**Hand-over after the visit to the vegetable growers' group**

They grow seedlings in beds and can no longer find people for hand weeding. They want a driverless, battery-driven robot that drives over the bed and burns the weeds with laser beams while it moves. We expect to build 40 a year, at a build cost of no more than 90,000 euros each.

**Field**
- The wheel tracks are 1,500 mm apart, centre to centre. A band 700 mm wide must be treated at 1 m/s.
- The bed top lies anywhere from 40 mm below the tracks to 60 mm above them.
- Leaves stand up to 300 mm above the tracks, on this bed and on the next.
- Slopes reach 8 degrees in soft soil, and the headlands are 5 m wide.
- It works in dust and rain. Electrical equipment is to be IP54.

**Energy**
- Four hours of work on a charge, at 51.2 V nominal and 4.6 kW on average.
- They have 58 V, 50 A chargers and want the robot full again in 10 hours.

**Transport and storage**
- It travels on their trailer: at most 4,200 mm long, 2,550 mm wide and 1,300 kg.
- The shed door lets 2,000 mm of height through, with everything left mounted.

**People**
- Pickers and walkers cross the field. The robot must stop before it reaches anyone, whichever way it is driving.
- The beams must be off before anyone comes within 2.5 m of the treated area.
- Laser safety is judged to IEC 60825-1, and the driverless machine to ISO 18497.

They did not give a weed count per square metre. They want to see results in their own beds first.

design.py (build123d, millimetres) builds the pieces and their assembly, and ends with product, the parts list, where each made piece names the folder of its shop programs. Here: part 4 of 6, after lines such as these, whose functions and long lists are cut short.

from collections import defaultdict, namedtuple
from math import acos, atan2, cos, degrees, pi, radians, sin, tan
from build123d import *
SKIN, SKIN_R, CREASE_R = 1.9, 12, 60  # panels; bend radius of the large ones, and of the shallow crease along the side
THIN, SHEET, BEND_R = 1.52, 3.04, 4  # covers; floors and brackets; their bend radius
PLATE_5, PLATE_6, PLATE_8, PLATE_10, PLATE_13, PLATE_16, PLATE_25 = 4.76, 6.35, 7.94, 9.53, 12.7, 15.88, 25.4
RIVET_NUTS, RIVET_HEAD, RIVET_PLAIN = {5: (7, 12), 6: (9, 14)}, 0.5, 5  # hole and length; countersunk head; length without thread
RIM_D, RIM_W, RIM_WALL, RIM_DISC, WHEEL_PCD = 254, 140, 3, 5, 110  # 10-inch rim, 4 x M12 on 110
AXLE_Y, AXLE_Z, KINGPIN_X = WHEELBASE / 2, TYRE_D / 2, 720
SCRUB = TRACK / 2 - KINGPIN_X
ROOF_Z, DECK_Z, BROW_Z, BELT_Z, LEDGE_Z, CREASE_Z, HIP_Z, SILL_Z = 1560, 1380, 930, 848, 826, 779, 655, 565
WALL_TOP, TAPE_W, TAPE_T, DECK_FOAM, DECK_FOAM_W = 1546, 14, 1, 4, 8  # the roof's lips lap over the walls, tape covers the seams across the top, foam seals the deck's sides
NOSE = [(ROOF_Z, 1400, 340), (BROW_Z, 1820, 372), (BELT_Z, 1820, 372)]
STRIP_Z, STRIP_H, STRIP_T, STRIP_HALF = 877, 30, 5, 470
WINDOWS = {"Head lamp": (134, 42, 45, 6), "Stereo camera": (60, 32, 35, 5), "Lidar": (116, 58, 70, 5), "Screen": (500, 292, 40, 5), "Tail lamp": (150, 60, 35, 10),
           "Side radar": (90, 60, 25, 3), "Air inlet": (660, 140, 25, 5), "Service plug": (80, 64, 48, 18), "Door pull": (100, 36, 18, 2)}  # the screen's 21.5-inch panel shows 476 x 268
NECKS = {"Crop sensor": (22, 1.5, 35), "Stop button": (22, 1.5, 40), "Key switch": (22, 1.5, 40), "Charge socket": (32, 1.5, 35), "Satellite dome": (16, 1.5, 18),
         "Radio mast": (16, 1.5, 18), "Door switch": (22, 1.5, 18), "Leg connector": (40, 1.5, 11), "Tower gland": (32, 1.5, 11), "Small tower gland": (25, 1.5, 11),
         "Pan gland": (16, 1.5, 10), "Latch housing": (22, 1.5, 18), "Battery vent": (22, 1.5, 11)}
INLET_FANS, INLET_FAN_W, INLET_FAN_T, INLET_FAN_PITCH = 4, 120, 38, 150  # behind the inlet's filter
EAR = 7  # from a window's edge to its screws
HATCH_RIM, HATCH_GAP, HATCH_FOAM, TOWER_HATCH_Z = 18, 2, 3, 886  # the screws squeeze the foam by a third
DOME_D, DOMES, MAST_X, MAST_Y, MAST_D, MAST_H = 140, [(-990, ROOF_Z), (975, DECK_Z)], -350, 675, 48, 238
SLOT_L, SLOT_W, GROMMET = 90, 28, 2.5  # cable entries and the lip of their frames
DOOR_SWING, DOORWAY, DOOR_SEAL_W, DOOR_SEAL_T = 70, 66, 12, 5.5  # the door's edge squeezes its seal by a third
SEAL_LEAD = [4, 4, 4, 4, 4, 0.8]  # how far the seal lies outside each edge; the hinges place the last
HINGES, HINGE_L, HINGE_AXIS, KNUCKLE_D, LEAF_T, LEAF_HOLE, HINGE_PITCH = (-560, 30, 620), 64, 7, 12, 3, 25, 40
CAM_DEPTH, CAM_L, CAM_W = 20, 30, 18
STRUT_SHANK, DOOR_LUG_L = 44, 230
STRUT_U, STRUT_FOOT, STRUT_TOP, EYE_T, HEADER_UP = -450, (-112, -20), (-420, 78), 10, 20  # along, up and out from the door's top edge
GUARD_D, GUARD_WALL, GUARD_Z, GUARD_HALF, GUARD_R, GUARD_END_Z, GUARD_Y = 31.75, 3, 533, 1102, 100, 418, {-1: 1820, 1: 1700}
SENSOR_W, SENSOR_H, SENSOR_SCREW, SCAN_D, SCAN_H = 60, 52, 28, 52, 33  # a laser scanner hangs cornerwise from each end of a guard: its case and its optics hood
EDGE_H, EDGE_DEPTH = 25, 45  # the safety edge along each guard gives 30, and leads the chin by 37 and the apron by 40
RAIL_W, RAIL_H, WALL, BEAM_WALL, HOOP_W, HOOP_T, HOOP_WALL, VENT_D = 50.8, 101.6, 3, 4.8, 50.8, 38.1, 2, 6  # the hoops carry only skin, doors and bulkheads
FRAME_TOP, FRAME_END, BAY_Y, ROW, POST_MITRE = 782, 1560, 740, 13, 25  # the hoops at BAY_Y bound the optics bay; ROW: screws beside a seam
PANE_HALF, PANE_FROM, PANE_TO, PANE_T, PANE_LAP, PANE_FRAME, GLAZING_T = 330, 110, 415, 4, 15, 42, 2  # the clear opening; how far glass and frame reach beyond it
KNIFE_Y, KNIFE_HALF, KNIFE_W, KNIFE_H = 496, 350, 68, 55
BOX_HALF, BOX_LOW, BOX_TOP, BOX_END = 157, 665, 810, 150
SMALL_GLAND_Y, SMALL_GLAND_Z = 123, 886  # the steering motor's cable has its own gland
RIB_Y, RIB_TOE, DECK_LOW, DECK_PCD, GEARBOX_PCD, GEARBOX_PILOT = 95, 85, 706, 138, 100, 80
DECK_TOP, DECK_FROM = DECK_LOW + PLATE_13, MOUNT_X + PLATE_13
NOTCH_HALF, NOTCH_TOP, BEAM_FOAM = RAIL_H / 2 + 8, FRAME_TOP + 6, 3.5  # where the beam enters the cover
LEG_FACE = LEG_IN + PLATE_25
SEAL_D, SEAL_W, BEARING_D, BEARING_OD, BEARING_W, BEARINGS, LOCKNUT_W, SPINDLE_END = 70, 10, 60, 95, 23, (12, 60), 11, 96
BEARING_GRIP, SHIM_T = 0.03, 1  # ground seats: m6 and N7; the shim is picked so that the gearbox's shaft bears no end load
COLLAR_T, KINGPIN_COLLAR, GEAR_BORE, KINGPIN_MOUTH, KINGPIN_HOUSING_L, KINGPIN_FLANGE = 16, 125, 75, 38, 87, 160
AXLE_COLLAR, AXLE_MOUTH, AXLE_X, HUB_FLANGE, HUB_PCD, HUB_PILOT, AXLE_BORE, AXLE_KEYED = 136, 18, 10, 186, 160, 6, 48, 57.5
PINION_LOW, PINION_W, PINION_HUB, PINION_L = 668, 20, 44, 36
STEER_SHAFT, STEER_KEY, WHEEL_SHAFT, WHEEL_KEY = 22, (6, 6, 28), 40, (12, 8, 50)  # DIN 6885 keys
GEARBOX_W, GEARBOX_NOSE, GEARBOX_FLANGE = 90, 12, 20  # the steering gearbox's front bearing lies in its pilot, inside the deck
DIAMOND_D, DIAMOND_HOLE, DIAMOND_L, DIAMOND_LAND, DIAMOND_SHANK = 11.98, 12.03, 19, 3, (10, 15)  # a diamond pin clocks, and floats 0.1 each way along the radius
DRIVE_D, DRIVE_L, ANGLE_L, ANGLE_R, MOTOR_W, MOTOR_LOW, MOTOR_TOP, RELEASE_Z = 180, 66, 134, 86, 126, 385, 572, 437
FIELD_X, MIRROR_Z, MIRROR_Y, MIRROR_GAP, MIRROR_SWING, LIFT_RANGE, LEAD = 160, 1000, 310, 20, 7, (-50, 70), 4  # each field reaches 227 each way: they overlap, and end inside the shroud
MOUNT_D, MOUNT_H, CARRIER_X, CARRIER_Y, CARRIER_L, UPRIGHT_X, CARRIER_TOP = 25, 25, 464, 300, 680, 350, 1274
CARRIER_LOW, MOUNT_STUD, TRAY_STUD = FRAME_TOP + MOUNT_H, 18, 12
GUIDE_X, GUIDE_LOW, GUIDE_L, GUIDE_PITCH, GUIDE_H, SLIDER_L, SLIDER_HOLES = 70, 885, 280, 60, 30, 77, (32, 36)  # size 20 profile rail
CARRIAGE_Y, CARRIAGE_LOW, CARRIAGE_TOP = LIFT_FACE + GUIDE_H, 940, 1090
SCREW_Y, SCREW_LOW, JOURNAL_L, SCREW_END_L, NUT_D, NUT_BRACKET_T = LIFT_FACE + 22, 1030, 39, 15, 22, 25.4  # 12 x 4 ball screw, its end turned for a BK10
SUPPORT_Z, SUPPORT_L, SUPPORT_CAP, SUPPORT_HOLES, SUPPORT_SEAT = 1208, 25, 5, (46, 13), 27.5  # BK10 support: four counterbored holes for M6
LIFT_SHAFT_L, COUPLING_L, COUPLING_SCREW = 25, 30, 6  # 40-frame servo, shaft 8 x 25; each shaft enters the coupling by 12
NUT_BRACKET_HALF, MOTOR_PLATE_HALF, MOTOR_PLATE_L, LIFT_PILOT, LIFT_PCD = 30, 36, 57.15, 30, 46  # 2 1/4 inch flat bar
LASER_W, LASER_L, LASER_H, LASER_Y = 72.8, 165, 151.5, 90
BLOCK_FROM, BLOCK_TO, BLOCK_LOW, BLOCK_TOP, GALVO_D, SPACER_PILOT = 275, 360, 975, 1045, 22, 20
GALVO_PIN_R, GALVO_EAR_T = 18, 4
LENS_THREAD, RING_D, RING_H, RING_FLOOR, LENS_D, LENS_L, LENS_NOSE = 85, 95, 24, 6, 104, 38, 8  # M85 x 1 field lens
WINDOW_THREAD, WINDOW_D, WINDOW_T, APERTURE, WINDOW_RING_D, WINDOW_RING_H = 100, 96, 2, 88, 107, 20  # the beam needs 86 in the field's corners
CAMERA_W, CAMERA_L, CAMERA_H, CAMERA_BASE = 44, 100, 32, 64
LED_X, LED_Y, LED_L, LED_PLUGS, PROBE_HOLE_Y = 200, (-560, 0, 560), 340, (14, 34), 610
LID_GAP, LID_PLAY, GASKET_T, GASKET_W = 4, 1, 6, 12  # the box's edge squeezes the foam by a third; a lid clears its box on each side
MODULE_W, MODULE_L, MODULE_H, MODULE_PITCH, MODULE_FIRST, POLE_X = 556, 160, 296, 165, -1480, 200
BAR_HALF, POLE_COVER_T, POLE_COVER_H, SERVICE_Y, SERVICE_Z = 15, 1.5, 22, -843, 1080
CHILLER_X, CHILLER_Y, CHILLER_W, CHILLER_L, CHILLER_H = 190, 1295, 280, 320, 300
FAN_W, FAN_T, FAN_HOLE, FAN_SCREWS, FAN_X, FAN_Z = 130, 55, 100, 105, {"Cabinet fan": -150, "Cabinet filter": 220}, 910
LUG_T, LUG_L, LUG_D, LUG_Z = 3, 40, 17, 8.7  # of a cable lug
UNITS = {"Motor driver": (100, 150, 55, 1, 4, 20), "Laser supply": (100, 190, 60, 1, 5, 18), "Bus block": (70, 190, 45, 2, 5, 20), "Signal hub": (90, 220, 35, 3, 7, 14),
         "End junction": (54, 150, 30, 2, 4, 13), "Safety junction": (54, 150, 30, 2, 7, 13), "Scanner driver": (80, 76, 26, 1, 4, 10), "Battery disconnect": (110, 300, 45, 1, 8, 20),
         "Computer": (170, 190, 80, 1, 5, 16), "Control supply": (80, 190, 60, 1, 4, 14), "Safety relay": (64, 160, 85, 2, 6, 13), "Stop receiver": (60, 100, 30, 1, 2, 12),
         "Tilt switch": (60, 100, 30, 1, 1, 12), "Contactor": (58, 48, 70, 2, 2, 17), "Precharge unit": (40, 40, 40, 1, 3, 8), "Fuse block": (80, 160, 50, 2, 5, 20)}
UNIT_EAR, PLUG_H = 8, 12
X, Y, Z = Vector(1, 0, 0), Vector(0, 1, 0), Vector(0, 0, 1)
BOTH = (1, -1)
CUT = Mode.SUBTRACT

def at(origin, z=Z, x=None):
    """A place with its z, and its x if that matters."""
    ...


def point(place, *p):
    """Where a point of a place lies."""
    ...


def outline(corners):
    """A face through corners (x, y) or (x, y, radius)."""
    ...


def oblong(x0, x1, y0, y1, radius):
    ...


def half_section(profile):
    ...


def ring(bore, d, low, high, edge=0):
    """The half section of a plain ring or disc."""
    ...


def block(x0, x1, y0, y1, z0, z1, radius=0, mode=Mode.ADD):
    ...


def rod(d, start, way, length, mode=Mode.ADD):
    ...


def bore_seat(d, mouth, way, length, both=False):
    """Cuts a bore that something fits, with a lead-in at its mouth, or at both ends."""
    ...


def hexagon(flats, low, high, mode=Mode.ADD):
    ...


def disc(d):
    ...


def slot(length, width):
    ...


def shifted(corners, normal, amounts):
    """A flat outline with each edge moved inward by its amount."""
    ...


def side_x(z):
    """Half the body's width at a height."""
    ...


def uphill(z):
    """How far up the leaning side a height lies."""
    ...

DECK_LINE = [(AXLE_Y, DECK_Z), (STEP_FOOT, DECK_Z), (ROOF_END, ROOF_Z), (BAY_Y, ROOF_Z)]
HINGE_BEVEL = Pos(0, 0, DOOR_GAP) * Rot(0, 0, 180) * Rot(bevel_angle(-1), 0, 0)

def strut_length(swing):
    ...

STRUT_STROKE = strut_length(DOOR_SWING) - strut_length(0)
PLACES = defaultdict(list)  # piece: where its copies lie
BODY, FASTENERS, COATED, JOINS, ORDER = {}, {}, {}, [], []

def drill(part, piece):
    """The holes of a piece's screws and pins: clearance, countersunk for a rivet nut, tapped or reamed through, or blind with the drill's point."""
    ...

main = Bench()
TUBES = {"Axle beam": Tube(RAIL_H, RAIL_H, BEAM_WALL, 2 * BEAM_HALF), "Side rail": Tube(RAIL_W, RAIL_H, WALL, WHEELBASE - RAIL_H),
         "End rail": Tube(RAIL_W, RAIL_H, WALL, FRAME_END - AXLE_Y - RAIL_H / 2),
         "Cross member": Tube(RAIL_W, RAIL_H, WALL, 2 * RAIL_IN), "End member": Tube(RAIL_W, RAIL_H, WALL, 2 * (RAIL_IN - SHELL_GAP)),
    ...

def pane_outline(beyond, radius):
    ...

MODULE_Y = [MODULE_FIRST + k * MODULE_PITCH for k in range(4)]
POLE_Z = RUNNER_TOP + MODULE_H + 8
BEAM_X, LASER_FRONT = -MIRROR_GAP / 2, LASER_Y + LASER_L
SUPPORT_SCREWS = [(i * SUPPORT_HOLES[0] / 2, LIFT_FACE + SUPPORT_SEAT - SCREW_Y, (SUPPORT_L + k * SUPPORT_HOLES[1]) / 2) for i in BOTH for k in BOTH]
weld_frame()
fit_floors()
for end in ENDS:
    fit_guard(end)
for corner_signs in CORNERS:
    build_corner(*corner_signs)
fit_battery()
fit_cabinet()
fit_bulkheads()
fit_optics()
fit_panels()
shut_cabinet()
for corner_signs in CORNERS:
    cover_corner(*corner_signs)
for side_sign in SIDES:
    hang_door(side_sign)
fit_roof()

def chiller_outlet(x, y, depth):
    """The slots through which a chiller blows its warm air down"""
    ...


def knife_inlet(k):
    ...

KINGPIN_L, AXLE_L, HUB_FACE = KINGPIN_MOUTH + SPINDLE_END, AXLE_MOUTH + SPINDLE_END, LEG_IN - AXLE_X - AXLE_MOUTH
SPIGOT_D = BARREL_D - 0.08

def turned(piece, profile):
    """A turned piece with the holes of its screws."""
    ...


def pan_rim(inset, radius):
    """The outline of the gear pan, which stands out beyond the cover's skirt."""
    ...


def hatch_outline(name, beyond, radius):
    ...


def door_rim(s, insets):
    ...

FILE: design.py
def make_rim():
    half, face = RIM_W / 2, AXLE_X - SCRUB
    right = [(RIM_D - 28, 30), (RIM_D, half - 20), (RIM_D, half), (RIM_D + 30, half), (RIM_D + 30, half + RIM_WALL), (RIM_D - 2 * RIM_WALL, half + RIM_WALL), (RIM_D - 2 * RIM_WALL, half - 19), (RIM_D - 34, 31)]
    with BuildPart() as part:
        revolve(half_section([*right, *((d, -z) for d, z in right[::-1])]), Axis.Z)
        revolve(ring(SEAL_D, RIM_D - 32, face - RIM_DISC, face), Axis.Z)
        with PolarLocations(90, 4):
            Cylinder(12, RIM_W, mode=CUT)
        bore_seat(SEAL_D, (0, 0, face), -Z, RIM_DISC)
        rod(8, (RIM_D / 2 - 8, 0, -41), (-cos(radians(35)), 0, -sin(radians(35))), 35)  # the tyre's valve
        drill(part, "Rim")
    return part.part


def make_revolved(*profile):
    with BuildPart() as part:
        revolve(half_section(profile), Axis.Z)
    return part.part


def make_hub_plug():
    return make_revolved((0, 0), (AXLE_BORE, 0), (AXLE_BORE, 7, 0.8), (AXLE_BORE - 5, 7), (AXLE_BORE - 5, 2), (0, 2))


def make_shim():
    return make_revolved((WHEEL_SHAFT + 0.1, 0), (50, 0), (50, SHIM_T), (WHEEL_SHAFT + 0.1, SHIM_T))


def make_cable_bush():
    return make_revolved((3.1, -10), (6, -10, 0.5), (6, 0), (3.1, 0))


def make_magnet():
    return make_revolved((0, 0), (6, 0, 0.15), (6, 3, 0.15), (0, 3))


def make_bearing_cone():
    return make_revolved((BEARING_D, 0, 1), (76, 0), (76, 2), (88, 4), (81, 21), (68, 21), (68, BEARING_W), (BEARING_D, BEARING_W, 0.5))


def make_bearing_cup():
    return make_revolved((87.5, 5.5), (BEARING_OD, 5.5, 0.5), (BEARING_OD, BEARING_W, 1), (80.3, BEARING_W))


def make_lip_seal():
    return make_revolved((74, 0), (BEARING_OD, 0), (BEARING_OD, SEAL_W, 0.8), (90, SEAL_W), (90, 3), (77, 3), (75, 8), (SEAL_D, 8), (SEAL_D, 6))


def make_locknut():
    with BuildPart() as part:
        revolve(half_section([(BEARING_D, 0), (73, 0), (80, 2), (80, LOCKNUT_W, 0.5), (BEARING_D, LOCKNUT_W)]), Axis.Z)
        with PolarLocations(40, 4):
            Box(6, 7, 3 * LOCKNUT_W, mode=CUT)
    return part.part


def make_key(shaft, key, depth):
    with BuildPart() as part:
        extrude(at((shaft / 2 - depth, 0, key[2] / 2), X, Z) * slot(key[2], key[0]), key[1], X)
    return part.part


STEER_KEY_Z, WHEEL_KEY_Z = PINION_LOW + 2 - DECK_TOP, AXLE_X + AXLE_L - 4 - WHEEL_KEY[2] - LEG_FACE


def make_output_shaft(piece, d, key, depth, key_z, collar):
    """A gearbox's keyed shaft, with the collar that runs in its case."""
    with BuildPart() as part:
        revolve(half_section([(0, key_z - 3), (d, key_z - 3, 1), (d, collar), (d + 5, collar), (d + 5, 30), (0, 30)]), Axis.Z)
        extrude(at((d / 2 - depth, 0, key_z + key[2] / 2), X, Z) * slot(key[2], key[0]), key[1], X, mode=CUT)
        drill(part, piece)
    return part.part

def make_steering_gearbox():
    with BuildPart() as part:
        block(-GEARBOX_W / 2, GEARBOX_W / 2, -GEARBOX_W / 2, GEARBOX_W / 2, 0, GEARBOX_FLANGE, 8)
        revolve(half_section([(0, -GEARBOX_NOSE), (GEARBOX_PILOT - 0.04, -GEARBOX_NOSE, 0.5), (GEARBOX_PILOT - 0.04, 0), (GEARBOX_W - 2, 0), (GEARBOX_W - 2, 74), (0, 74)]), Axis.Z)
        block(-32, 32, -32, 32, 74, 100, 6)  # the adapter for a 60-frame motor leaves the flange's screws free
        rod(STEER_SHAFT + 5.1, (0, 0, 30.1), -Z, 30.1 + GEARBOX_NOSE, CUT)
        drill(part, "Steering gearbox")
    return part.part


def make_steering_motor():
    with BuildPart() as part:
        block(-30, 30, -30, 30, 100, 205, 8)
        rod(58, (0, 0, 205), Z, 25)
        block(-15, 15, -47, -30, SMALL_GLAND_Z - DECK_TOP - 20, SMALL_GLAND_Z - DECK_TOP + 20, 4)
        block(-6, 6, -55, -28, 208, 212, 2)  # the brake's release lever
    return part.part


def make_grease_nipple():
    with BuildPart() as part:
        revolve(half_section([(0, -5.5), (6, -5.5, 0.5), (6, 3), (4.5, 3), (4.5, 6), (6.5, 7.5), (4, 11), (0, 11)]), Axis.Z)
        hexagon(7, 0, 3)
    return part.part


def make_pan_gasket():
    with BuildPart() as part:
        extrude(pan_rim(0, 5), GASKET_T / 2, both=True)
        extrude(pan_rim(GASKET_W, 3), GASKET_T / 2, both=True, mode=CUT)
    return part.part


def make_beam_gasket():
    """Lies round the cover's notch, on the back of the beam's end plate."""
    low = BOX_LOW + GASKET_T - LID_GAP
    with BuildPart() as part:
        block(-NOTCH_HALF - GASKET_W, NOTCH_HALF + GASKET_W, low, NOTCH_TOP + GASKET_W, 0, BEAM_FOAM)
        block(-NOTCH_HALF, NOTCH_HALF, low, NOTCH_TOP, 0, BEAM_FOAM, mode=CUT)
    return part.part


def make_collar_wiper():
    return make_revolved((KINGPIN_COLLAR + 6, 0), (KINGPIN_COLLAR + 20, 0), (KINGPIN_COLLAR + 20, 2), (KINGPIN_COLLAR + 7, 2), (KINGPIN_COLLAR, 5.5), (KINGPIN_COLLAR, 4))


def make_hatch_gasket(name):
    with BuildPart() as part:
        extrude(hatch_outline(name, HATCH_RIM, 12), HATCH_FOAM)
        extrude(hatch_outline(name, 0, 4), HATCH_FOAM, mode=CUT)
        drill(part, name + " gasket")
    return part.part


def make_wheel_gearbox():
    with BuildPart() as part:
        revolve(half_section([(WHEEL_SHAFT + 5.1, -5), (SPIGOT_D, -5, 1), (SPIGOT_D, 0), (DRIVE_D, 0, 1), (DRIVE_D, 30, 2), (DRIVE_D - 8, 30), (DRIVE_D - 8, DRIVE_L, 1),
                              (0, DRIVE_L), (0, 30.1), (WHEEL_SHAFT + 5.1, 30.1)]), Axis.Z)
        drill(part, "Wheel gearbox")
    return part.part


MOTOR_AXIS = DRIVE_L + ANGLE_L / 2
WHEEL_PLUG = at((MOTOR_TOP - AXLE_Z + 26, 0, MOTOR_AXIS + 12), X)


def make_wheel_motor():
    """The bevel stage, with the upright servo, its brake and its plugs."""
    low, top, half = MOTOR_LOW - AXLE_Z, MOTOR_TOP - AXLE_Z, MOTOR_W / 2
    upright = at((0, 0, MOTOR_AXIS), X)
    with BuildPart() as part:
        with BuildSketch(Plane.XY.offset(DRIVE_L)):
            Circle(ANGLE_R)
            Rectangle(low, 2 * ANGLE_R, align=(Align.MIN, Align.CENTER))
        extrude(amount=ANGLE_L)
        fillet(part.edges().group_by(Axis.Z)[-1].sort_by(Axis.X)[:-1], 42)
        for start, length, size, radius in ((low, 16, half + 2, 10), (low + 16, top - low - 58, half - 4, 18), (top - 42, 30, half, 18), (top - 12, 12, half - 12, 22)):
            extrude(upright * Pos(0, 0, start) * oblong(-size, size, -size, size, radius), length, X)
        for offset in (-30, -10, 10, 30):  # cooling ribs
            for turn in (0, 90):
                extrude(upright * Pos(0, 0, low + 16) * Rot(0, 0, turn) * oblong(offset - 4, offset + 4, -half, half, 2), top - low - 58, X)
        rod(28, WHEEL_PLUG.position, -X, 27)
        rod(20, (top + 16, 0, MOTOR_AXIS - 26), -X, 17)
        rod(30, (RELEASE_Z - AXLE_Z, 0, MOTOR_AXIS), Y, half + 6)  # the knob that releases the brake
        block(RELEASE_Z - AXLE_Z - 13, RELEASE_Z - AXLE_Z + 13, half + 6, half + 16, MOTOR_AXIS - 3, MOTOR_AXIS + 3)
    return part.part


def make_spacer(flats, d, length, stud):
    with BuildPart() as part:
        hexagon(flats, 0, length)
        rod(d, (0, 0, 0), -Z, stud)
        rod(d, (0, 0, length), -Z, 2 * d + 1, CUT)
    return part.part


# ================================================================ bought pieces: laser head
def guide_section(play=0):
    right = [(10, -play), (10, 9.5), (8.5, 11), (8.5, 13), (10, 14.5), (10, 17.5 + play)]
    return outline([*((x + play, y) for x, y in right), *((-x - play, y) for x, y in right[::-1])])


def make_guide_rail():
    with BuildPart() as part:
        extrude(guide_section(), GUIDE_L)
        for n in range(5):
            rod(9.5, (0, 9, 20 + n * GUIDE_PITCH), Y, 10, CUT)
        drill(part, "Guide rail")
    return part.part


def make_guide_block():
    with BuildPart() as part:
        block(-22, 22, 4.6, GUIDE_H, -26, 26)
        block(-21.5, 21.5, 4.6, GUIDE_H - 1, -SLIDER_L / 2, SLIDER_L / 2)
        extrude(guide_section(0.04), SLIDER_L, both=True, mode=CUT)
        drill(part, "Guide block")
    return part.part


def make_ball_nut():
    with BuildPart() as part:
        rod(42, (0, 0, 0), Z, 8)
        block(-21, 21, -15, 15, 0, 8, mode=Mode.INTERSECT)
        rod(NUT_D - 0.04, (0, 0, 0), -Z, 24)
        rod(12.1, (0, 0, -24), Z, 32, CUT)
        drill(part, "Ball nut")
    return part.part


def make_ball_screw():
    return make_revolved((0, SCREW_LOW - SUPPORT_Z), (12, SCREW_LOW - SUPPORT_Z, 1), (12, 0), (10, 0), (10, JOURNAL_L), (8, JOURNAL_L), (8, JOURNAL_L + SCREW_END_L, 0.5), (0, JOURNAL_L + SCREW_END_L))


def make_screw_support():
    with BuildPart() as part:
        extrude(outline([(-30, -22), (30, -22), (30, 10.5), (17, 10.5), (17, 17), (-17, 17), (-17, 10.5), (-30, 10.5)]), SUPPORT_L)
        top = SUPPORT_L + SUPPORT_CAP
        block(-17, 17, -17, 17, SUPPORT_L, top, 3)
        revolve(half_section([(0, 0), (15.1, 0), (15.1, 3.9), (26.1, 3.9), (26.1, SUPPORT_L - 3.9), (15.1, SUPPORT_L - 3.9), (15.1, top), (0, top)]), Axis.Z, mode=CUT)
        for seat in SUPPORT_SCREWS:
            rod(10.8, seat, Y, 10, CUT)
        drill(part, "Screw support")
    return part.part


def make_support_sleeve():
    return make_revolved((10, 0), (15, 0), (15, 4), (26, 4), (26, SUPPORT_L - 4), (15, SUPPORT_L - 4), (15, SUPPORT_L + SUPPORT_CAP), (10, SUPPORT_L + SUPPORT_CAP))


def make_screw_locknut():
    with BuildPart() as part:
        rod(14, (0, 0, 0), Z, 2)
        block(-8, 8, -8, 8, 2, 8, 2)
        rod(10, (0, 0, 0), Z, 8, CUT)
    return part.part


def make_coupling():
    return turned("Coupling", [(8, 0), (25, 0, 0.5), (25, 11), (21, 11), (21, 19), (25, 19), (25, COUPLING_L, 0.5), (8, COUPLING_L)])


LIFT_PLUG = at((0, 31, 90), Y)


def make_lift_motor():
    with BuildPart() as part:
        block(-20.5, 20.5, -20.5, 20.5, 0, 6, 3)
        revolve(half_section([(8.1, -2.5), (LIFT_PILOT - 0.04, -2.5), (LIFT_PILOT - 0.04, 0), (38, 0), (38, 105, 2), (0, 105), (0, 40.1), (8.1, 40.1)]), Axis.Z)
        rod(14, LIFT_PLUG.position, -Y, 16)
        rod(8.1, (0, 0, -3), Z, 20, CUT)
        drill(part, "Lift motor")
    return part.part


def make_lift_rotor():
    return make_revolved((0, -LIFT_SHAFT_L), (8, -LIFT_SHAFT_L, 0.5), (8, 40), (0, 40))


LASER_PORTS = [Pos(x, y, LASER_H + 20) for x, y in ((0, 40), (0, 85), (0, 135), (-22, 110))]  # water in, water out, power, gate


def make_laser():
    with BuildPart() as part:
        block(-LASER_W / 2, LASER_W / 2, 0, LASER_L, 0, LASER_H, 3)
        bore_seat(SPACER_PILOT, (BEAM_X, LASER_L, MIRROR_Z - CARRIAGE_LOW), -Y, 6)
        for place, d in zip(LASER_PORTS, (14, 14, 18, 10)):
            rod(d, place.position, -Z, 20)
        drill(part, "Laser")
    return part.part


def make_galvanometer():
    """The maker sets the mirror's zero to the hole in its ear."""
    with BuildPart() as part:
        revolve(half_section([(4.1, -26), (GALVO_D - 0.03, -26, 0.5), (GALVO_D - 0.03, 0), (28, 0), (28, 24, 1), (0, 24), (0, 10.1), (4.1, 10.1)]), Axis.Z)
        block(8, GALVO_PIN_R + 4, -5, 5, 0, GALVO_EAR_T, 3)
        rod(3.03, (GALVO_PIN_R, 0, 0), Z, GALVO_EAR_T, CUT)
    return part.part


def make_galvanometer_shaft():
    with BuildPart() as part:
        revolve(half_section([(0, -38), (8, -38), (8, -31), (4, -31), (4, 10), (0, 10)]), Axis.Z)
        block(-2, 0, -5, 5, -38, -34, mode=CUT)
    return part.part


def make_mirror(reach, length):
    """Its face lies on the shaft's axis; its stem is bonded into the shaft's slot."""
    top, low = length / 2 - reach, -length / 2 - reach
    right = [(3.5, -34), (3.5, top), (8, top - 3), (8, low + 3), (5, low)]
    with BuildPart() as part:
        extrude(Plane.YZ * outline([*right, *((-y, z) for y, z in right[::-1])]), 2, -X)
    return part.part


def make_field_lens():
    return make_revolved((0, -6), (60, -6), (60, -10), (LENS_THREAD, -10, 0.6), (LENS_THREAD, 0), (RING_D - 3, 0), (RING_D - 3, 8), (LENS_D, 14), (LENS_D, LENS_L), (WINDOW_THREAD, LENS_L),
                         (WINDOW_THREAD, LENS_L + 6.5, 0.6), (WINDOW_D, LENS_L + 6.5), (WINDOW_D, LENS_L + LENS_NOSE), (APERTURE, LENS_L + LENS_NOSE), (APERTURE, LENS_L + 2), (0, LENS_L + 6))


def make_window_gasket():
    return make_revolved((APERTURE, 0), (WINDOW_D, 0), (WINDOW_D, 1), (APERTURE, 1))


def make_protective_window():
    return make_revolved((0, 0), (WINDOW_D, 0), (WINDOW_D, WINDOW_T), (0, WINDOW_T))


def make_camera():
    """A filter in the front ring of each lens blocks the lasers' light."""
    with BuildPart() as part:
        block(-CAMERA_L / 2, CAMERA_L / 2, -CAMERA_W / 2, CAMERA_W / 2, 0, CAMERA_H, 4)
        for k in BOTH:
            add(Pos(k * CAMERA_BASE / 2, 0) * make_revolved((0, 0), (24, 0), (24, -10), (26, -10), (26, -28, 1), (20, -28), (18, -25), (0, -26)))
        rod(13, (0, 0, CAMERA_H), Z, PLUG_H)
        drill(part, "Camera")
    return part.part


def make_optics_pane():
    with BuildPart() as part:
        extrude(pane_outline(PANE_LAP, 5), PANE_T)
    return part.part


def make_glazing_tape():
    with BuildPart() as part:
        extrude(pane_outline(PANE_LAP, 5), GLAZING_T)
        extrude(pane_outline(PANE_LAP - GASKET_W, 15), GLAZING_T, mode=CUT)
    return part.part


KNIFE_PLUG = Pos(0, 0, 10)


def make_air_knife():
    """A cross-flow blower: it draws from the optics bay, and its slot blows toward the robot's middle."""
    half = KNIFE_W / 2
    with BuildPart() as part:
        extrude(Plane.YZ * outline([(-half, 0), (-half, -14), (10 - half, -KNIFE_H, 20), (half, -KNIFE_H, 25), (half, 0)]), KNIFE_HALF, both=True)
        block(30 - KNIFE_HALF, KNIFE_HALF - 30, -half, 0, -11, -7, mode=CUT)
        for k in BOTH:
            extrude(knife_inlet(k), KNIFE_H / 2, -Z, mode=CUT)
        rod(12, KNIFE_PLUG.position, -Z, 10)
        drill(part, "Air knife")
    return part.part


LED_PORTS = [Pos(LED_L / 2 - x, 0, 10) for x in LED_PLUGS]  # in, onward


def make_fill_lamp():
    with BuildPart() as part:
        extrude(Plane.YZ * outline([(-22, 0), (-22, -18), (-14, -26), (14, -26), (22, -18), (22, 0)]), LED_L / 2, both=True)
        for place in LED_PORTS:
            rod(12, place.position, -Z, 10)
        drill(part, "Fill lamp")
    return part.part


def make_rubber_mount():
    return make_revolved((0, -MOUNT_STUD), (6, -MOUNT_STUD, 0.5), (6, 0), (MOUNT_D, 0), (MOUNT_D, 2), (MOUNT_D - 3, MOUNT_H / 2), (MOUNT_D, MOUNT_H - 2), (MOUNT_D, MOUNT_H), (6, MOUNT_H), (6, MOUNT_H - 10), (0, MOUNT_H - 10))


def make_carrier_mount():
    """A steel cup holds its core captive, and stops it after 3 each way. The carrier's lowest mode is 20 Hz, above the beat of the tyres' lugs."""
    return make_revolved((0, -MOUNT_STUD), (6, -MOUNT_STUD, 0.5), (6, 0), (40, 0, 1), (40, MOUNT_H - 4, 3), (22, MOUNT_H - 4), (22, MOUNT_H - 7), (16, MOUNT_H - 7), (16, MOUNT_H),
                         (6, MOUNT_H), (6, MOUNT_H - 10), (0, MOUNT_H - 10))


# ================================================================ bought pieces: electrics and fittings
def socket(piece, k):
    w, l, h, columns, rows, _ = UNITS[piece]
    return Pos((k % columns - (columns - 1) / 2) * w / (columns + 0.3), (k // columns - (rows - 1) / 2) * l / (rows + 0.3), h + PLUG_H)


def make_unit(piece):
    """A boxed unit on its base plate, with ribs and a keyed plug in each socket."""
    w, l, h, columns, rows, d = UNITS[piece]
    with BuildPart() as part:
        block(-w / 2, w / 2, -l / 2 - 2 * UNIT_EAR, l / 2 + 2 * UNIT_EAR, 0, SHEET, 4)
        block(-w / 2, w / 2, -l / 2, l / 2, SHEET, h)
        for x in range(int(columns * d / 2 + 10), int(w / 2 - 6), 10) if columns == 1 and h > 50 else ():
            for s in BOTH:
                block(s * x - 3, s * x + 3, -l / 2, l / 2, h - 12, h, mode=CUT)
        for k in range(columns * rows):
            rod(d, socket(piece, k).position, -Z, PLUG_H)
        drill(part, piece)
    return part.part


SERVICE_PORTS = [at((-37, z - SERVICE_Z, -WINDOWS["Service plug"][2] - PLUG_H), -Z) for z in (POLE_Z + SHEET + LUG_Z, 1050)]  # from the poles, to the disconnect


def make_window_unit(piece):
    """A lamp, sensor, screen, louvre or plug that looks through a window, with its socket behind."""
    w, h, depth, proud = WINDOWS[piece]
    with BuildPart() as part:
        block(-w / 2 - 2 * EAR, w / 2 + 2 * EAR, -h / 2 - 4, h / 2 + 4, -depth, 0, 4)
        block(0.4 - w / 2, w / 2 - 0.4, 0.4 - h / 2, h / 2 - 0.4, 0, SKIN + proud, 7)
        chamfer(part.edges().group_by(Axis.Z)[-1], 1.5)
        if piece == "Stereo camera":
            for s in BOTH:
                rod(16, (s * 17, 0, SKIN + proud), -Z, 2, CUT)
        if piece == "Lidar":
            block(-52, -4, -21, 21, proud - 1, SKIN + proud, 5, CUT)
            rod(30, (28, 0, SKIN + proud), -Z, 3, CUT)
        if piece == "Door pull":  # a dish for the fingers
            block(4 - w / 2, w / 2 - 4, 4 - h / 2, h / 2 - 4, 2 - depth, SKIN + proud, 5, CUT)
        elif piece == "Air inlet":  # slats before the filter mat, fans and their socket behind it
            for y in range(10 - h // 2, h // 2 - 10, 15):
                for s in BOTH:
                    block(*sorted((s * 6, s * (w / 2 - 12))), y, y + 11, -10, SKIN + proud, mode=CUT)
            for k in range(INLET_FANS):
                x, back = (k - (INLET_FANS - 1) / 2) * INLET_FAN_PITCH, -depth - INLET_FAN_T
                block(x - INLET_FAN_W / 2, x + INLET_FAN_W / 2, -INLET_FAN_W / 2, INLET_FAN_W / 2, back, -depth, 6)
                revolve(Pos(x, 0) * ring(50, INLET_FAN_W - 4, back, -depth), Axis((x, 0, 0), Z), mode=CUT)
            rod(13, (0, 0, -depth), -Z, PLUG_H)
        elif piece == "Service plug":  # its handle, and two terminals
            block(-30, 30, -6, 6, proud, proud + 24, 3)
            block(-20, 20, -6, 6, SKIN + proud, proud + 16, mode=CUT)
            block(-w / 2 - 2 * EAR, 0, SERVICE_PORTS[1].position.Y - 14, SERVICE_PORTS[0].position.Y + 14, -depth, -16, 4)
            for port in SERVICE_PORTS:
                rod(22, port.position, Z, PLUG_H)
        else:
            rod(13, (0, 0, -depth), -Z, PLUG_H)
        drill(part, piece)
    return part.part


def make_light_strip():
    flat, wing = NOSE[2][2], STRIP_HALF - NOSE[2][2]
    right = [(flat, 0), (STRIP_HALF, wing), (STRIP_HALF + STRIP_T * sin(pi / 4), wing - STRIP_T * sin(pi / 4)), (flat + STRIP_T * tan(pi / 8), -STRIP_T)]
    with BuildPart() as part:
        extrude(outline([*right, *((-x, y) for x, y in right[::-1])]), STRIP_H / 2, both=True)
    return part.part


MODULE_PORTS = {k: at((0, k * 53, MODULE_H + 5), Y * k) for k in BOTH}  # the management's bus, in and onward


def make_cable_lug():
    with BuildPart() as part:
        block(-9, 9, -9, 16, 0, LUG_T, 2)
        rod(LUG_D, (0, 13, LUG_Z), Y, LUG_L - 13)
        drill(part, "Cable lug")
    return part.part


def make_pole_cover():
    """Snaps over a bus bar with its screws and lug."""
    inner, outer, top, start = BAR_HALF + 0.1, BAR_HALF + 0.1 + POLE_COVER_T, POLE_COVER_H + POLE_COVER_T, MODULE_Y[0] - BAR_HALF - 3
    right = [(outer, top), (outer, -4), (inner, -4), (inner - 0.7, -1), (inner - 0.7, 0), (inner, 0), (inner, SHEET), (inner - 3, SHEET), (inner - 3, SHEET + 1.5), (inner, SHEET + 1.5), (inner, POLE_COVER_H)]
    with BuildPart() as part:
        extrude(Pos(0, start) * Plane.XZ.location * outline([*right, *((-x, z) for x, z in right[::-1])]), MODULE_Y[-1] + LUG_L + 8 - start, Y)
        block(-outer, outer, start - POLE_COVER_T, start, -4, top)
    return part.part


def make_battery_module():
    with BuildPart() as part:
        block(-MODULE_W / 2 - 20, MODULE_W / 2 + 20, 10 - MODULE_L / 2, MODULE_L / 2 - 10, 0, SHEET, 4)
        block(-MODULE_W / 2, MODULE_W / 2, -MODULE_L / 2, MODULE_L / 2, 0, MODULE_H, 6)
        for s in BOTH:
            rod(24, (s * POLE_X, 0, MODULE_H), Z, 8)
            eye = at((s * 150, 0, MODULE_H + 16), X, Y)  # to lift it by
            extrude(eye * outline([(-18, -16), (18, -16), (18, 16, 12), (-18, 16, 12)]), 2, both=True)
            extrude(eye * disc(18), 2, both=True, mode=CUT)
        block(-110, 110, -45, 45, MODULE_H, MODULE_H + 10, 8)
        for k, place in MODULE_PORTS.items():
            rod(8, place.position, Y * -k, 9)
        drill(part, "Battery module")
    return part.part


CHILLER_PORTS = [Pos(x, y, CHILLER_H + 20) for x, y in ((-40, -120), (40, -120), (0, -50), (70, -10))]  # water out, water back, power, flow switch


def make_chiller():
    with BuildPart() as part:
        block(-CHILLER_W / 2 - 20, CHILLER_W / 2 + 20, -CHILLER_L / 2, CHILLER_L / 2, 0, SHEET, 6)
        block(-CHILLER_W / 2, CHILLER_W / 2, -CHILLER_L / 2, CHILLER_L / 2, SHEET, CHILLER_H, 10)
        for d in range(60, 240, 30):  # air inlet
            revolve(at((0, CHILLER_L / 2, CHILLER_H / 2), Y) * ring(d, d + 18, -8, 0), Axis((0, 0, CHILLER_H / 2), Y), mode=CUT)
        chiller_outlet(0, 0, 8)
        for place in CHILLER_PORTS:
            rod(16, place.position, -Z, 20)
        rod(44, (0, 40, CHILLER_H), Z, 14)
        drill(part, "Chiller")
    return part.part


FAN_PLUG = at((0, 40, -4), -Z)


def filter_case(piece):
    """A louvred case on the outside of the cabinet; its filter mat pulls out upward."""
    with BuildPart() as part:
        block(-FAN_W / 2, FAN_W / 2, -FAN_W / 2, FAN_W / 2, 0, FAN_T, 6)
        for y in range(-50, 50, 15):
            block(-55, 55, y, y + 10, FAN_T - 8, FAN_T, mode=CUT)
        block(-58, 58, FAN_W / 2, FAN_W / 2 + 8, FAN_T - 20, FAN_T - 12)
        for d in (14, 34, 54):
            revolve(ring(d, d + 16, 0, 6), Axis.Z, mode=CUT)
        if piece == "Cabinet fan":
            rod(8, FAN_PLUG.position, Z, 4)
        drill(part, piece)
    return part.part


def make_cabinet_fan():
    return filter_case("Cabinet fan")


def make_cabinet_filter():
    return filter_case("Cabinet filter")


SENSOR_PLUG = at((0, -SENSOR_W / 2 - PLUG_H, -SENSOR_H / 2), -Y)


def make_obstacle_sensor():
    """A laser scanner, hood down: it sweeps a plane under the shroud's edge. Its blind quarter lies toward +y, away from the robot."""
    low = -SENSOR_H - SCAN_H
    with BuildPart() as part:
        block(-SENSOR_W / 2, SENSOR_W / 2, -SENSOR_W / 2, SENSOR_W / 2, -SENSOR_H, 0, 6)
        revolve(half_section([(0, low), (SCAN_D - 6, low, 2), (SCAN_D, -SENSOR_H), (0, -SENSOR_H)]), Axis.Z)
        rod(13, SENSOR_PLUG.position, Y, PLUG_H)
        drill(part, "Obstacle sensor")
    return part.part


def make_safety_edge():
    """A rubber profile with a contact strip, seated on the guard's tube; its chamber is not drawn"""
    half, nose = GUARD_HALF - GUARD_R, GUARD_D / 2 + EDGE_DEPTH
    with BuildPart() as part:
        extrude(Plane.YZ * outline([(0, -EDGE_H / 2), (nose, -EDGE_H / 2, 11), (nose, EDGE_H / 2, 11), (0, EDGE_H / 2)]), half, both=True)
        rod(GUARD_D, (-half, 0, 0), X, 2 * half, CUT)
    return part.part


def make_necked(piece, head, bore=0):
    """A panel fitting: its head over a threaded neck."""
    d, _, length = NECKS[piece]
    return make_revolved((bore, -length), (d, -length, 0.8), (d, 0), *head, (bore, head[-1][1]))


def make_crop_sensor():
    """Its angled head looks down, and measures the height of the bed ahead of the lasers."""
    with BuildPart() as part:
        add(make_necked("Crop sensor", [(30, 0), (30, 4), (24, 4), (24, 26, 2), (18, 26)]))
        rod(16, (0, 0, 15), Y, 13)
    return part.part


def make_stop_button():
    return make_necked("Stop button", [(30, 0), (30, 10), (20, 10), (20, 20), (40, 20), (40, 28), (26, 33)])


def make_key_switch():
    return make_necked("Key switch", [(30, 0), (30, 8, 1.5), (18, 8), (18, 12)])


def make_charge_socket():
    return make_necked("Charge socket", [(52, 0), (52, 4), (46, 4), (46, 16, 2), (40, 16)])


def make_radio_mast():
    return make_necked("Radio mast", [(MAST_D + 8, 0), (MAST_D + 8, 22, 2), (MAST_D, 22), (MAST_D, MAST_H - 8), (MAST_D - 6, MAST_H - 2), (MAST_D - 18, MAST_H)])


def make_leg_connector():
    return make_necked("Leg connector", [(48, 0), (48, 8, 1), (40, 8), (40, 12), (46, 12), (46, 28, 5), (26, 28)])


def make_door_switch():
    return make_necked("Door switch", [(28, 0), (28, 4), (22, 4), (22, 22, 1), (18, 22)])


def make_door_tag():
    return make_revolved((0, 0), (16, 0), (16, 3, 0.5), (0, 3))


def make_battery_vent():
    return make_necked("Battery vent", [(30, 0), (30, 4), (26, 4), (26, 7), (30, 7), (30, 12, 2), (20, 12)])


def make_tower_gland():
    return make_necked("Tower gland", [(40, 0), (40, 5, 1), (34, 5), (34, 8), (38, 8), (38, 24, 4), (26, 24)], WHEEL_CABLE + 0.1)


def make_small_tower_gland():
    return make_necked("Small tower gland", [(32, 0), (32, 5, 1), (27, 5), (27, 8), (30, 8), (30, 24, 3), (21, 24)], STEERING_CABLE + 0.1)


def make_pan_gland():
    return make_necked("Pan gland", [(22, 0), (22, 4, 0.5), (18, 4), (18, 7), (21, 7), (21, 18, 3), (12, 18)], 5.1)


def make_satellite_dome():
    with BuildPart() as part:
        add(make_necked("Satellite dome", [(44, 0), (44, 5), (32, 8), (32, 34), (70, 42), (DOME_D, 47), (DOME_D, 54)]))
        with BuildSketch(Plane.XZ):
            with BuildLine():
                Polyline((0, 84), (0, 54), (DOME_D / 2, 54))
                Spline((DOME_D / 2, 54), (DOME_D / 3, 75), (0, 84), tangents=[(-0.4, 1), (-1, 0)])
            make_face()
        revolve(axis=Axis.Z)
    return part.part


def make_panel_nut(d, flats, height):
    with BuildPart() as part:
        hexagon(flats, 0, height)
        rod(d, (0, 0, 0), Z, height, CUT)
    return part.part


def make_cable_entry(piece, t):
    """A membrane in an oval frame that snaps into a sheet, pierced for the cables that pass it. It is split, so that they are laid in with their plugs; the split is not drawn"""
    own = PLACES[piece][0].inverse()
    with BuildPart() as part:
        extrude(Pos(0, 0, -t - GROMMET) * slot(SLOT_L + 7, SLOT_W + 7), t + 2 * GROMMET, Z)
        extrude(Pos(0, 0, -t) * Face(slot(SLOT_L + 9, SLOT_W + 9).outer_wire(), [slot(SLOT_L, SLOT_W).outer_wire()]), t, Z, mode=CUT)
        extrude(Pos(0, 0, 0.5) * slot(SLOT_L - 2 * GROMMET, SLOT_W - 2 * GROMMET), 10, -Z, mode=CUT)
        for cable in CABLES:
            points = [point(own, *p) for _, p, _ in cable["through"]]
            for a, b in zip(points, points[1:]):
                hit = a + (b - a) * (a.Z / (a.Z - b.Z)) if a.Z * b.Z < 0 else None
                if hit and abs(hit.X) < SLOT_L / 2 and abs(hit.Y) < SLOT_W / 2:
                    rod(cable["d"] + 0.1, hit - Z * 10, Z, 20, CUT)
    return part.part


def make_round_grommet(d, t):
    """Pushed in by its tapered lip."""
    return make_revolved((d - 4, -t - 3), (d - 1, -t - 3), (d + 3, -t - 0.5), (d + 3, -t), (d, -t), (d, 0), (d + 5, 0), (d + 5, 2, 1), (d - 4, 2))


def make_door_seal(s):
    with BuildPart() as part:
        extrude(door_rim(s, [-lead for lead in SEAL_LEAD]), DOOR_SEAL_T)
        extrude(door_rim(s, [DOOR_SEAL_W - lead for lead in SEAL_LEAD]), DOOR_SEAL_T, mode=CUT)
    return part.part


def make_deck_seal():
    """A strip along the wall's upper edge, between the bows; the deck squeezes it by 30%."""
    below = SKIN - 0.3 * DECK_FOAM
    edge = [Vector(y, uphill(z)) for y, z in [(AXLE_Y - HOOP_W / 2 - 2, DECK_Z), *DECK_LINE[1:3], (BAY_Y + HOOP_W / 2 + 2, ROOF_Z)]]
    feet = [Vector(p.X, 0) for p in (edge[-1], edge[0])]
    upper, lower = (shifted([*edge, *feet], Z, [depth] * 3 + [0] * 3)[:4] for depth in (below, below + DECK_FOAM))
    with BuildPart() as part:
        extrude(outline([(p.X, p.Y) for p in (*upper, *lower[::-1])]), DECK_FOAM_W / 2, both=True)
    return part.part


def make_seam_tape(z):
    with BuildPart() as part:
        block(SKIN_R - side_x(z), side_x(z) - SKIN_R, -TAPE_W / 2, TAPE_W / 2, 0, TAPE_T)
    return part.part


def make_hinge_wall_leaf():
    half, pin = HINGE_L / 2, Vector(0, HINGE_AXIS, HINGE_AXIS)
    with BuildPart() as part:
        block(-half, half, HINGE_AXIS, LEAF_HOLE + 14, 0, LEAF_T)
        rod(KNUCKLE_D, pin - X * half, X, HINGE_L)
        rod(KNUCKLE_D + 4, pin - X * half / 2, X, half, CUT)
        rod(6, pin - X * half, X, HINGE_L)
        drill(part, "Hinge wall leaf")
    return part.part


def make_hinge_door_leaf():
    half, pin = HINGE_L / 2, Vector(0, HINGE_AXIS, HINGE_AXIS)
    with BuildPart() as part:
        neck = half / 2 - 0.1
        right = [(neck, -4), (neck, 4), (half, 4), (half, LEAF_HOLE + 7)]
        extrude(HINGE_BEVEL * outline([*right, *((-x, y) for x, y in right[::-1])]), LEAF_T)
        rod(KNUCKLE_D, pin - X * neck, X, 2 * neck)
        rod(6.1, pin - X * half, X, HINGE_L, CUT)
        drill(part, "Hinge door leaf")
    return part.part


def make_latch_housing():
    d, _, length = NECKS["Latch housing"]
    return make_revolved((10.1, 0.1 - CAM_DEPTH), (16, 0.1 - CAM_DEPTH), (16, -length), (d, -length, 0.8), (d, 0), (30, 0), (30, 5, 1.5), (16.2, 5), (16.2, 0.9), (10.1, 0.9))


def make_latch_spindle():
    with BuildPart() as part:
        revolve(half_section([(0, -CAM_DEPTH), (10, -CAM_DEPTH), (10, 1), (16, 1), (16, 5), (0, 5)]), Axis.Z)
        block(-3.5, 3.5, -3.5, 3.5, -CAM_DEPTH - 4.5, -CAM_DEPTH)
        block(-6, 6, -1, 1, 2, 5, mode=CUT)
        drill(part, "Latch spindle")
    return part.part


def make_latch_cam():
    with BuildPart() as part:
        extrude(Pos(0, (CAM_L - CAM_W / 2) / 2) * Rot(0, 0, 90) * slot(CAM_L + CAM_W / 2, CAM_W), PLATE_5, Z)
        block(-3.6, 3.6, -3.6, 3.6, 0, PLATE_5, mode=CUT)
    return part.part


def strut_eye(z):
    rod(20, (0.1 - EYE_T / 2, 0, z), X, EYE_T - 0.2)


def make_gas_strut_tube():
    cap = STRUT_SHANK + 20 + STRUT_STROKE
    with BuildPart() as part:
        revolve(half_section([(0, 8), (8, 8), (8, STRUT_SHANK), (18, STRUT_SHANK, 2), (18, cap + 14, 2), (8.1, cap + 14), (8.1, cap), (15.1, cap), (15.1, STRUT_SHANK + 12), (0, STRUT_SHANK + 12)]), Axis.Z)
        strut_eye(0)
        rod(10.1, (-EYE_T, 0, 0), X, 2 * EYE_T, CUT)
    return part.part


def make_gas_strut_rod():
    with BuildPart() as part:
        length = strut_length(0)
        revolve(half_section([(0, STRUT_SHANK + 13), (15, STRUT_SHANK + 13), (15, STRUT_SHANK + 20), (8, STRUT_SHANK + 20), (8, length - 7), (0, length - 7)]), Axis.Z)
        strut_eye(length)
        rod(10.1, (-EYE_T, 0, length), X, 2 * EYE_T, CUT)
    return part.part


# ================================================================ bought pieces: standard fasteners
HEADS = {"ISO4762": {3: (5.5, 3, 2.5), 4: (7, 4, 3), 5: (8.5, 5, 4), 6: (10, 6, 5), 8: (13, 8, 6), 10: (16, 10, 8), 12: (18, 12, 10)},
         "ISO7380": {3: (5.7, 1.65, 2), 4: (7.6, 2.2, 2.5), 5: (9.5, 2.75, 3), 6: (10.5, 3.3, 4)},
         "ISO4017": {12: (18, 7.5, 0)}, "ISO4026": {5: (5, 0, 2.5), 6: (6, 0, 3)}}  # across, high, key


def make_screw(piece):
    standard, d, length = FASTENERS[piece]
    across, high, key = HEADS[standard][d]
    head = {"ISO4762": [(across, 0), (across, high, high / 10)], "ISO7380": [(across, 0), (across, 0.15 * high), (0.9 * across, 0.4 * high), (0.45 * across, high)]}.get(standard, [])
    with BuildPart() as part:
        revolve(half_section([(0, -length), (d, -length, min(0.12 * d, 0.6)), (d, 0), *head, (0, high if head else 0)]), Axis.Z)
        if key:
            hexagon(key, high - 0.55 * (high or d), high, CUT)
        else:
            hexagon(across, 0, high)
    return part.part


def make_lock_nut(d, flats, high, collar):
    with BuildPart() as part:
        hexagon(flats, 0, high)
        rod(0.9 * flats, (0, 0, high), Z, collar)
        rod(d, (0, 0, 0), Z, high + collar, CUT)
    return part.part


def make_rivet_nut(d):
    """Knurled, with a flush head; setting it raises a bulge behind the wall, which is not drawn"""
    shank, length = RIVET_NUTS[d]
    return make_revolved((d, -length), (shank, -length, 0.5), (shank, -RIVET_HEAD), (shank + 2 * RIVET_HEAD, 0), (d + 0.6, 0), (d + 0.6, -RIVET_PLAIN), (d, -RIVET_PLAIN))


def make_clinch_nut():
    return make_revolved((5, -0.9), (6.4, -0.9), (6.4, 0), (8.7, 0), (8.7, 2), (5, 2))


def make_strut_pin():
    with BuildPart() as part:
        add(make_revolved((0, -16), (8, -16, 0.6), (8, 0), (10, 0), (10, EYE_T + 0.1), (16, EYE_T + 0.1), (16, EYE_T + 7, 0.6), (0, EYE_T + 7)))
        hexagon(5, EYE_T + 3, EYE_T + 7, CUT)
    return part.part


def make_diamond_pin():
    """Its head keeps two lands, on y."""
    (shank, length), half, land = DIAMOND_SHANK, DIAMOND_D / 2, DIAMOND_LAND / 2
    corner = (half ** 2 - land ** 2) ** 0.5
    flank = [(land, -half), (land, -corner), (shank / 2 + 0.2, 0), (land, corner), (land, half), (DIAMOND_D, half), (DIAMOND_D, -half)]
    with BuildPart() as part:
        revolve(half_section([(0, -length), (shank, -length, 1), (shank, 0), (DIAMOND_D, 0), (DIAMOND_D, DIAMOND_L, 1.5), (0, DIAMOND_L)]), Axis.Z)
        for s in BOTH:
            extrude(outline([(s * x, y) for x, y in flank]), DIAMOND_L, mode=CUT)
    return part.part


def make_dowel(d, length):
    return make_revolved((0, 0), (d, 0, d / 10), (d, length, d / 10), (0, length))


# ================================================================ materials and bought units
S235, S355, DC01, CRMO = "mild steel S235", "structural steel S355", "steel DC01", "alloy steel 42CrMo4"  # the last comes quenched and tempered
CASE = "case-hardening steel 16MnCr5"
AL_SHEET, AL_BAR = "aluminium 5052-H32", "aluminium 6061-T6"
DARK, GREY, BLACK, WHITE = "#565c66 paint", "#7d7f80 paint", "#202124 paint", "white paint"

MADE = {piece: (material, finish) for material, finish, pieces in [
    (S235, BLACK, [*(t for t in TUBES if t != "Battery runner"), "Guard lug", "Side ledge", "End ledge", "Front floor", "Rear floor", "Front guard arm", "Rear guard arm", "Sensor plate"]),
    (S355, BLACK, ["Beam plate", "Strut lug", "Guard tube", "Tow eye"]),
    (S235, GREY, ["Battery tray", "Battery runner", "Battery front wall", "Battery rear wall", "Battery foot", "Lifting lug", "Battery lid", "Kingpin housing", "Hub housing"]),
    (S235, "zinc steel", ["Latch keeper", "Shaft washer"]),
    (S355, GREY, ["Steering deck", "Steering flange", "Steering rib", "Leg plate", "Leg cheek", "Leg crown"]),
    (DC01, GREY, ["Steering cover A", "Steering cover B", "Tower hood", "Tower side", "Tower inner side", "Tower hatch", "Gear pan", "Cabinet", "Cabinet lid"]),
    (CRMO, "zinc steel", ["Kingpin", "Axle"]),
    (CASE, "blackened steel", ["Steering pinion"]),
    (CRMO, "blackened steel", ["Steering gear"]),
    (AL_SHEET, DARK, ["Nose", "Chin", "Visor", "Tail", "Tail hatch", "Apron", "Roof", "Seam cover", "Rear deck", "Left wall", "Right wall"]),
    (AL_SHEET, WHITE, ["Left door", "Right door", "Door lug", "Left quarter panel", "Right quarter panel"]),
    (AL_SHEET, BLACK, ["Lamp bezel", "Optics pan", "Pan rib", "Pane frame", "Front undertray", "Rear undertray", "Shroud side", "Shroud end", "Air baffle"]),
    (AL_SHEET, "aluminium", ["Dome plate", "Mast plate"]),
    (AL_SHEET, "black anodised aluminium", ["Scanner hood", "Camera bracket"]),
    (AL_BAR, WHITE, ["Panel boss"]),
    (AL_BAR, "aluminium", ["Bulkhead", "Mounting plate", "Encoder cap"]),
    (AL_BAR, "black anodised aluminium", ["Lift plate", "Carriage", "Cradle cheek", "Nut bracket", "Motor plate", "Scanner block", "Beam spacer", "Lens ring", "Window ring"]),
    ("copper", "tin", ["Bus bar"]),
    ("FR4", "green plastic", ["Encoder board", "Lamp board"])] for piece in pieces}

STEERING_DRIVE = "servo gearmotor 48 V 400 W with planetary gearbox 40:1 on tapered rollers (6 kN radial), square flange with four through holes, spring brake with hand release, and encoder, IP65"
WHEEL_DRIVE = "servo gearmotor 48 V 1 kW with right-angle planetary gearbox 80:1, spring brake of 450 N m at the output with hand release, and safety encoder, IP65"
LIFT_DRIVE = "servo motor 48 V 100 W, 40 frame, shaft 8 x 25, with built-in driver, spring brake and multi-turn absolute encoder, IP65"
GALVO = "galvanometer motor 15 V with position detector and locating ear"
ROLLERS, GUIDE, BALL_SCREW, SUPPORT = "tapered roller bearing 32012, 60 x 95 x 23", "linear guide size 20, rail 280", "ball screw 12 x 4 with flanged nut, end turned for BK10", "fixed bearing support BK10"
HINGE, LATCH, STRUT, WHEEL = "stainless butt hinge 64 long", "quarter-turn latch, slotted, grip 20", "damped gas spring 8/18, 300 N, ordered to length", "farm wheel 6.50-10, 8 ply, load index 90 (600 kg)"
BOUGHT = {  # what is ordered, finish, material, grams
    "Steering gearbox": (STEERING_DRIVE, "aluminium", "steel", 3400), "Steering motor": (STEERING_DRIVE, "black paint", "aluminium", 1800), "Steering shaft": (STEERING_DRIVE, "steel", "steel", 300),
    "Wheel gearbox": (WHEEL_DRIVE, "#9a9a98 paint", "steel", 11500), "Wheel motor": (WHEEL_DRIVE, "#2a2b2e paint", "aluminium", 17000), "Wheel shaft": (WHEEL_DRIVE, "steel", "steel", 1100),
    "Tyre": (WHEEL, "#2c2c2c rubber", "rubber", 9000), "Rim": (WHEEL, "#3a3b3d paint", "steel", 4800),
    "Bearing cone": (ROLLERS, "steel", "steel", 400), "Bearing cup": (ROLLERS, "steel", "steel", 190),
    "Lip seal": ("radial shaft seal 70 x 95 x 10, NBR", "black rubber", "rubber NBR", 45), "Locknut": ("self-locking shaft nut M60 x 2, size KM12", "steel", "steel", 170),
    "Hub plug": ("sealing cap 48 x 7, NBR", "black rubber", "rubber NBR", 15), "Shim": ("shim ring DIN 988 40 x 50 x 1", "steel", "steel", 5),
    "Cable bush": ("cable bush 3 x 6 x 10", "black rubber", "rubber EPDM", 0.3), "Cable lug": ("crimp lug 70 mm2 for M8", "tin", "copper", 32),
    **{f"Rivet nut M{d}": (f"knurled rivet nut M{d}, flush head, {shank} x {length}", "zinc steel", "steel", d - 3) for d, (shank, length) in RIVET_NUTS.items()},
    "Steering key": ("parallel key DIN 6885 A 6 x 6 x 28", "steel", "steel", 8), "Wheel key": ("parallel key DIN 6885 A 12 x 8 x 50", "steel", "steel", 36),
    "Diamond pin": ("hardened diamond locating pin, head 12 x 19, press shank 10 x 15", "steel", "steel", 21),
    "Pan spacer": ("hexagon spacer M5 x 45, male and female", "zinc steel", "steel", 19), "Tray spacer": ("hexagon spacer M6 x 110, male and female", "zinc steel", "steel", 74),
    "Board spacer": ("hexagon spacer M3 x 10, male and female", "brass", "brass", 2),
    "Guide rail": (GUIDE, "steel", "steel", 620), "Guide block": (GUIDE, "steel", "steel", 300),
    "Ball screw": (BALL_SCREW, "steel", "steel", 180), "Ball nut": (BALL_SCREW, "steel", "steel", 100),
    "Screw support": (SUPPORT, "blackened steel", "steel", 300), "Support sleeve": (SUPPORT, "steel", "steel", 60),
    "Screw locknut": ("locknut M10 x 1 for BK10", "blackened steel", "steel", 9), "Coupling": ("disc coupling 25 x 30, bores 8, for set screws", "aluminium", "aluminium", 32),
    "Lift motor": (LIFT_DRIVE, "black paint", "aluminium", 620), "Lift rotor": (LIFT_DRIVE, "steel", "steel", 30),
    "Laser": ("water-cooled diode laser 450 nm, 120 W of light, 36 V 12 A, with built-in driver and gate input", "black anodised aluminium", "aluminium", 3400),
    "Galvanometer": (GALVO, "aluminium", "steel", 110), "Galvanometer shaft": (GALVO, "steel", "steel", 6),
    "First mirror": ("scan mirror 16 x 14 x 2, coated for 450 nm", "chrome", "glass", 1), "Second mirror": ("scan mirror 16 x 20 x 2, coated for 450 nm", "chrome", "glass", 1.5),
    "Field lens": ("field lens 450 nm, focal length 930, for a field of 454 x 454, M85 x 1", "black anodised aluminium", "aluminium", 680),
    "Protective window": ("coated fused-silica window 96 x 2", "clear", "glass", 32), "Window gasket": ("flat gasket 88 x 96 x 1, silicone 40 Shore A", "black rubber", "silicone", 1.3),
    "Camera": ("stereo depth camera 24 V with inertial unit and reflecting 450 nm blocking filters (OD 6), Ethernet, IP67", "black anodised aluminium", "aluminium", 290), "Fill lamp": ("LED bar 24 V 20 W, IP67", "aluminium", "aluminium", 420),
    "Rubber mount": ("rubber mount 25 x 25, stud M6 x 18 and female M6", "black rubber", "rubber NR", 27),
    "Carrier mount": ("captive cup mount 40 x 25, 500 N/mm each way, stud M6 x 18 and female M6", "zinc steel", "steel", 110),
    "Optics pane": ("borosilicate pane 690 x 335 x 4, coated against reflection", "clear", "glass", 2060), "Glazing tape": ("acrylic glazing tape 12 x 2, double-sided", "black foam", "foam", 30),
    "Air knife": ("cross-flow blower 24 V 20 W, 700 long, with slot nozzle, IP54", "black anodised aluminium", "aluminium", 1250),
    "Air inlet": ("filter fan unit 24 V 100 W, 1100 m3 an hour, with weather louvre 660 x 140 and washable mat, which comes out from the front, IP54", "#3a3d44 plastic", "ASA", 2300),
    "Door pull": ("flush pull 100 x 36", "black plastic", "PA6", 45),
    "Service plug": ("manual service disconnect 58 V with 250 A main fuse, lockable, IP67", "#e8731a plastic", "PA6-GF30", 650),
    "Pole cover": ("snap-on insulating cover for a bus bar 30 x 3, with end cap", "#e8731a plastic", "PVC", 105),
    "Battery module": ("LiFePO4 battery module 51.2 V 100 Ah with management, protection, thermistors, an electronic breaker that is reset over CAN, a back-up fuse and lifting eyes", "#2b4f8c paint", "steel", 44000),
    "Battery disconnect": ("battery disconnect 51.2 V 250 A with precharge and contactor", "black plastic", "PA6-GF30", 1900),
    "Battery vent": ("membrane vent with burst cap, M22, IP67", "black plastic", "PA6", 14),
    "Cabinet fan": ("filter fan 24 V 6 W, 50 m3 an hour, IP54", "light grey plastic", "ABS", 420), "Cabinet filter": ("outlet filter 130, IP54", "light grey plastic", "ABS", 190),
    "Battery gasket": ("foam gasket strip 12 x 6, self-adhesive", "black foam", "foam", 35), "Cabinet gasket": ("foam gasket strip 12 x 6, self-adhesive", "black foam", "foam", 25),
    "Pan gasket": ("foam gasket strip 12 x 6, self-adhesive", "black foam", "foam", 18), "Beam gasket": ("foam gasket strip 12 x 3.5, self-adhesive", "black foam", "foam", 3),
    "Tower gasket": ("foam gasket strip 18 x 3, self-adhesive", "black foam", "foam", 4), "Tail gasket": ("foam gasket strip 18 x 3, self-adhesive", "black foam", "foam", 16),
    **{piece: ("foam gasket strip 18 x 3, self-adhesive", "black foam", "foam", grams) for piece, grams in (("Bay gasket", 38), ("Rail seal", 4), ("Front sill seal", 9), ("Rear sill seal", 9))},
    "Baffle seal": ("foam gasket strip 12 x 6, self-adhesive", "black foam", "foam", 17), "Seam gasket": ("foam gasket strip 50 x 1.5, self-adhesive", "black foam", "foam", 9),
    "Deck seal": ("foam gasket strip 8 x 4, self-adhesive", "black foam", "foam", 2),
    **dict.fromkeys(("Roof seam tape", "Deck seam tape"), ("sealing tape 14 x 1, self-adhesive", "#565c66 rubber", "rubber EPDM", 13)),
    "Collar wiper": ("wiper ring 125 x 145, NBR", "black rubber", "rubber NBR", 12), "Grease nipple": ("grease nipple DIN 71412 A M6 x 1", "zinc steel", "steel", 3),
    "Chiller": ("water chiller 48 V 400 W, 1 kW of cooling, with pump, tank, fan and flow switch, filled", "#d8dadc paint", "steel", 22000),
    "Motor driver": ("servo driver 48 V 25 A, peak 60 A, with CAN, brake output, safe torque off and safely limited speed, IP65", "black anodised aluminium", "aluminium", 900),
    "Laser supply": ("converter 48 V to 36 V, 2 x 15 A, with CAN, IP65", "aluminium", "aluminium", 1600),
    "Bus block": ("fused distribution block 48 V 200 A, IP65", "black plastic", "PA6-GF30", 650), "Signal hub": ("Ethernet, CAN and input hub with 24 V and 48 V outlets, IP67", "#2b4f8c plastic", "PA6-GF30", 600),
    "End junction": ("sensor and lamp junction box 24 V, IP67", "black plastic", "PA6-GF30", 260), "Scanner driver": ("two-axis scanner driver 24 V with 15 V converter and laser gate, IP65", "aluminium", "aluminium", 220),
    "Computer": ("fanless vision computer 24 V 120 W", "black anodised aluminium", "aluminium", 3200),
    "Control supply": ("converter 48 V to 24 V 30 A", "aluminium", "aluminium", 1300), "Safety relay": ("configurable two-channel safety relay 24 V, two zones, with contactor monitoring and safe outputs", "yellow plastic", "PA6", 480),
    "Safety junction": ("passive two-channel junction box for safety switches, IP67", "yellow plastic", "PA6-GF30", 280),
    "Stop receiver": ("receiver 24 V of a radio emergency stop, two channels, IP65", "yellow plastic", "PA6", 220), "Tilt switch": ("safety tilt switch 24 V, two channels, 12 degrees, IP67", "yellow plastic", "PA6", 180),
    "Safety edge": ("safety edge 25 x 45, trips at 6 and gives 30, self-adhesive, with lead and end resistor, IP67", "#2a2b2e rubber", "rubber EPDM", 1200),
    "Side radar": ("safety radar 24 V, two fields of two channels, 110 degrees, IP67", "black plastic", "PA6-GF30", 210),
    "Precharge unit": ("precharge relay 24 V with resistor 10 Ohm 50 W", "aluminium", "aluminium", 110),
    "Contactor": ("DC contactor 200 A with mirror contact, coil 24 V", "black plastic", "PA6-GF30", 450), "Fuse block": ("fuse block 58 V 250 A with seven fused outlets and a return bar", "black plastic", "PA6-GF30", 700),
    "Head lamp": ("LED work lamp 24 V 18 W, IP67", "white plastic", "PC", 380), "Stereo camera": ("stereo camera 24 V, IP67", "black plastic", "aluminium", 140),
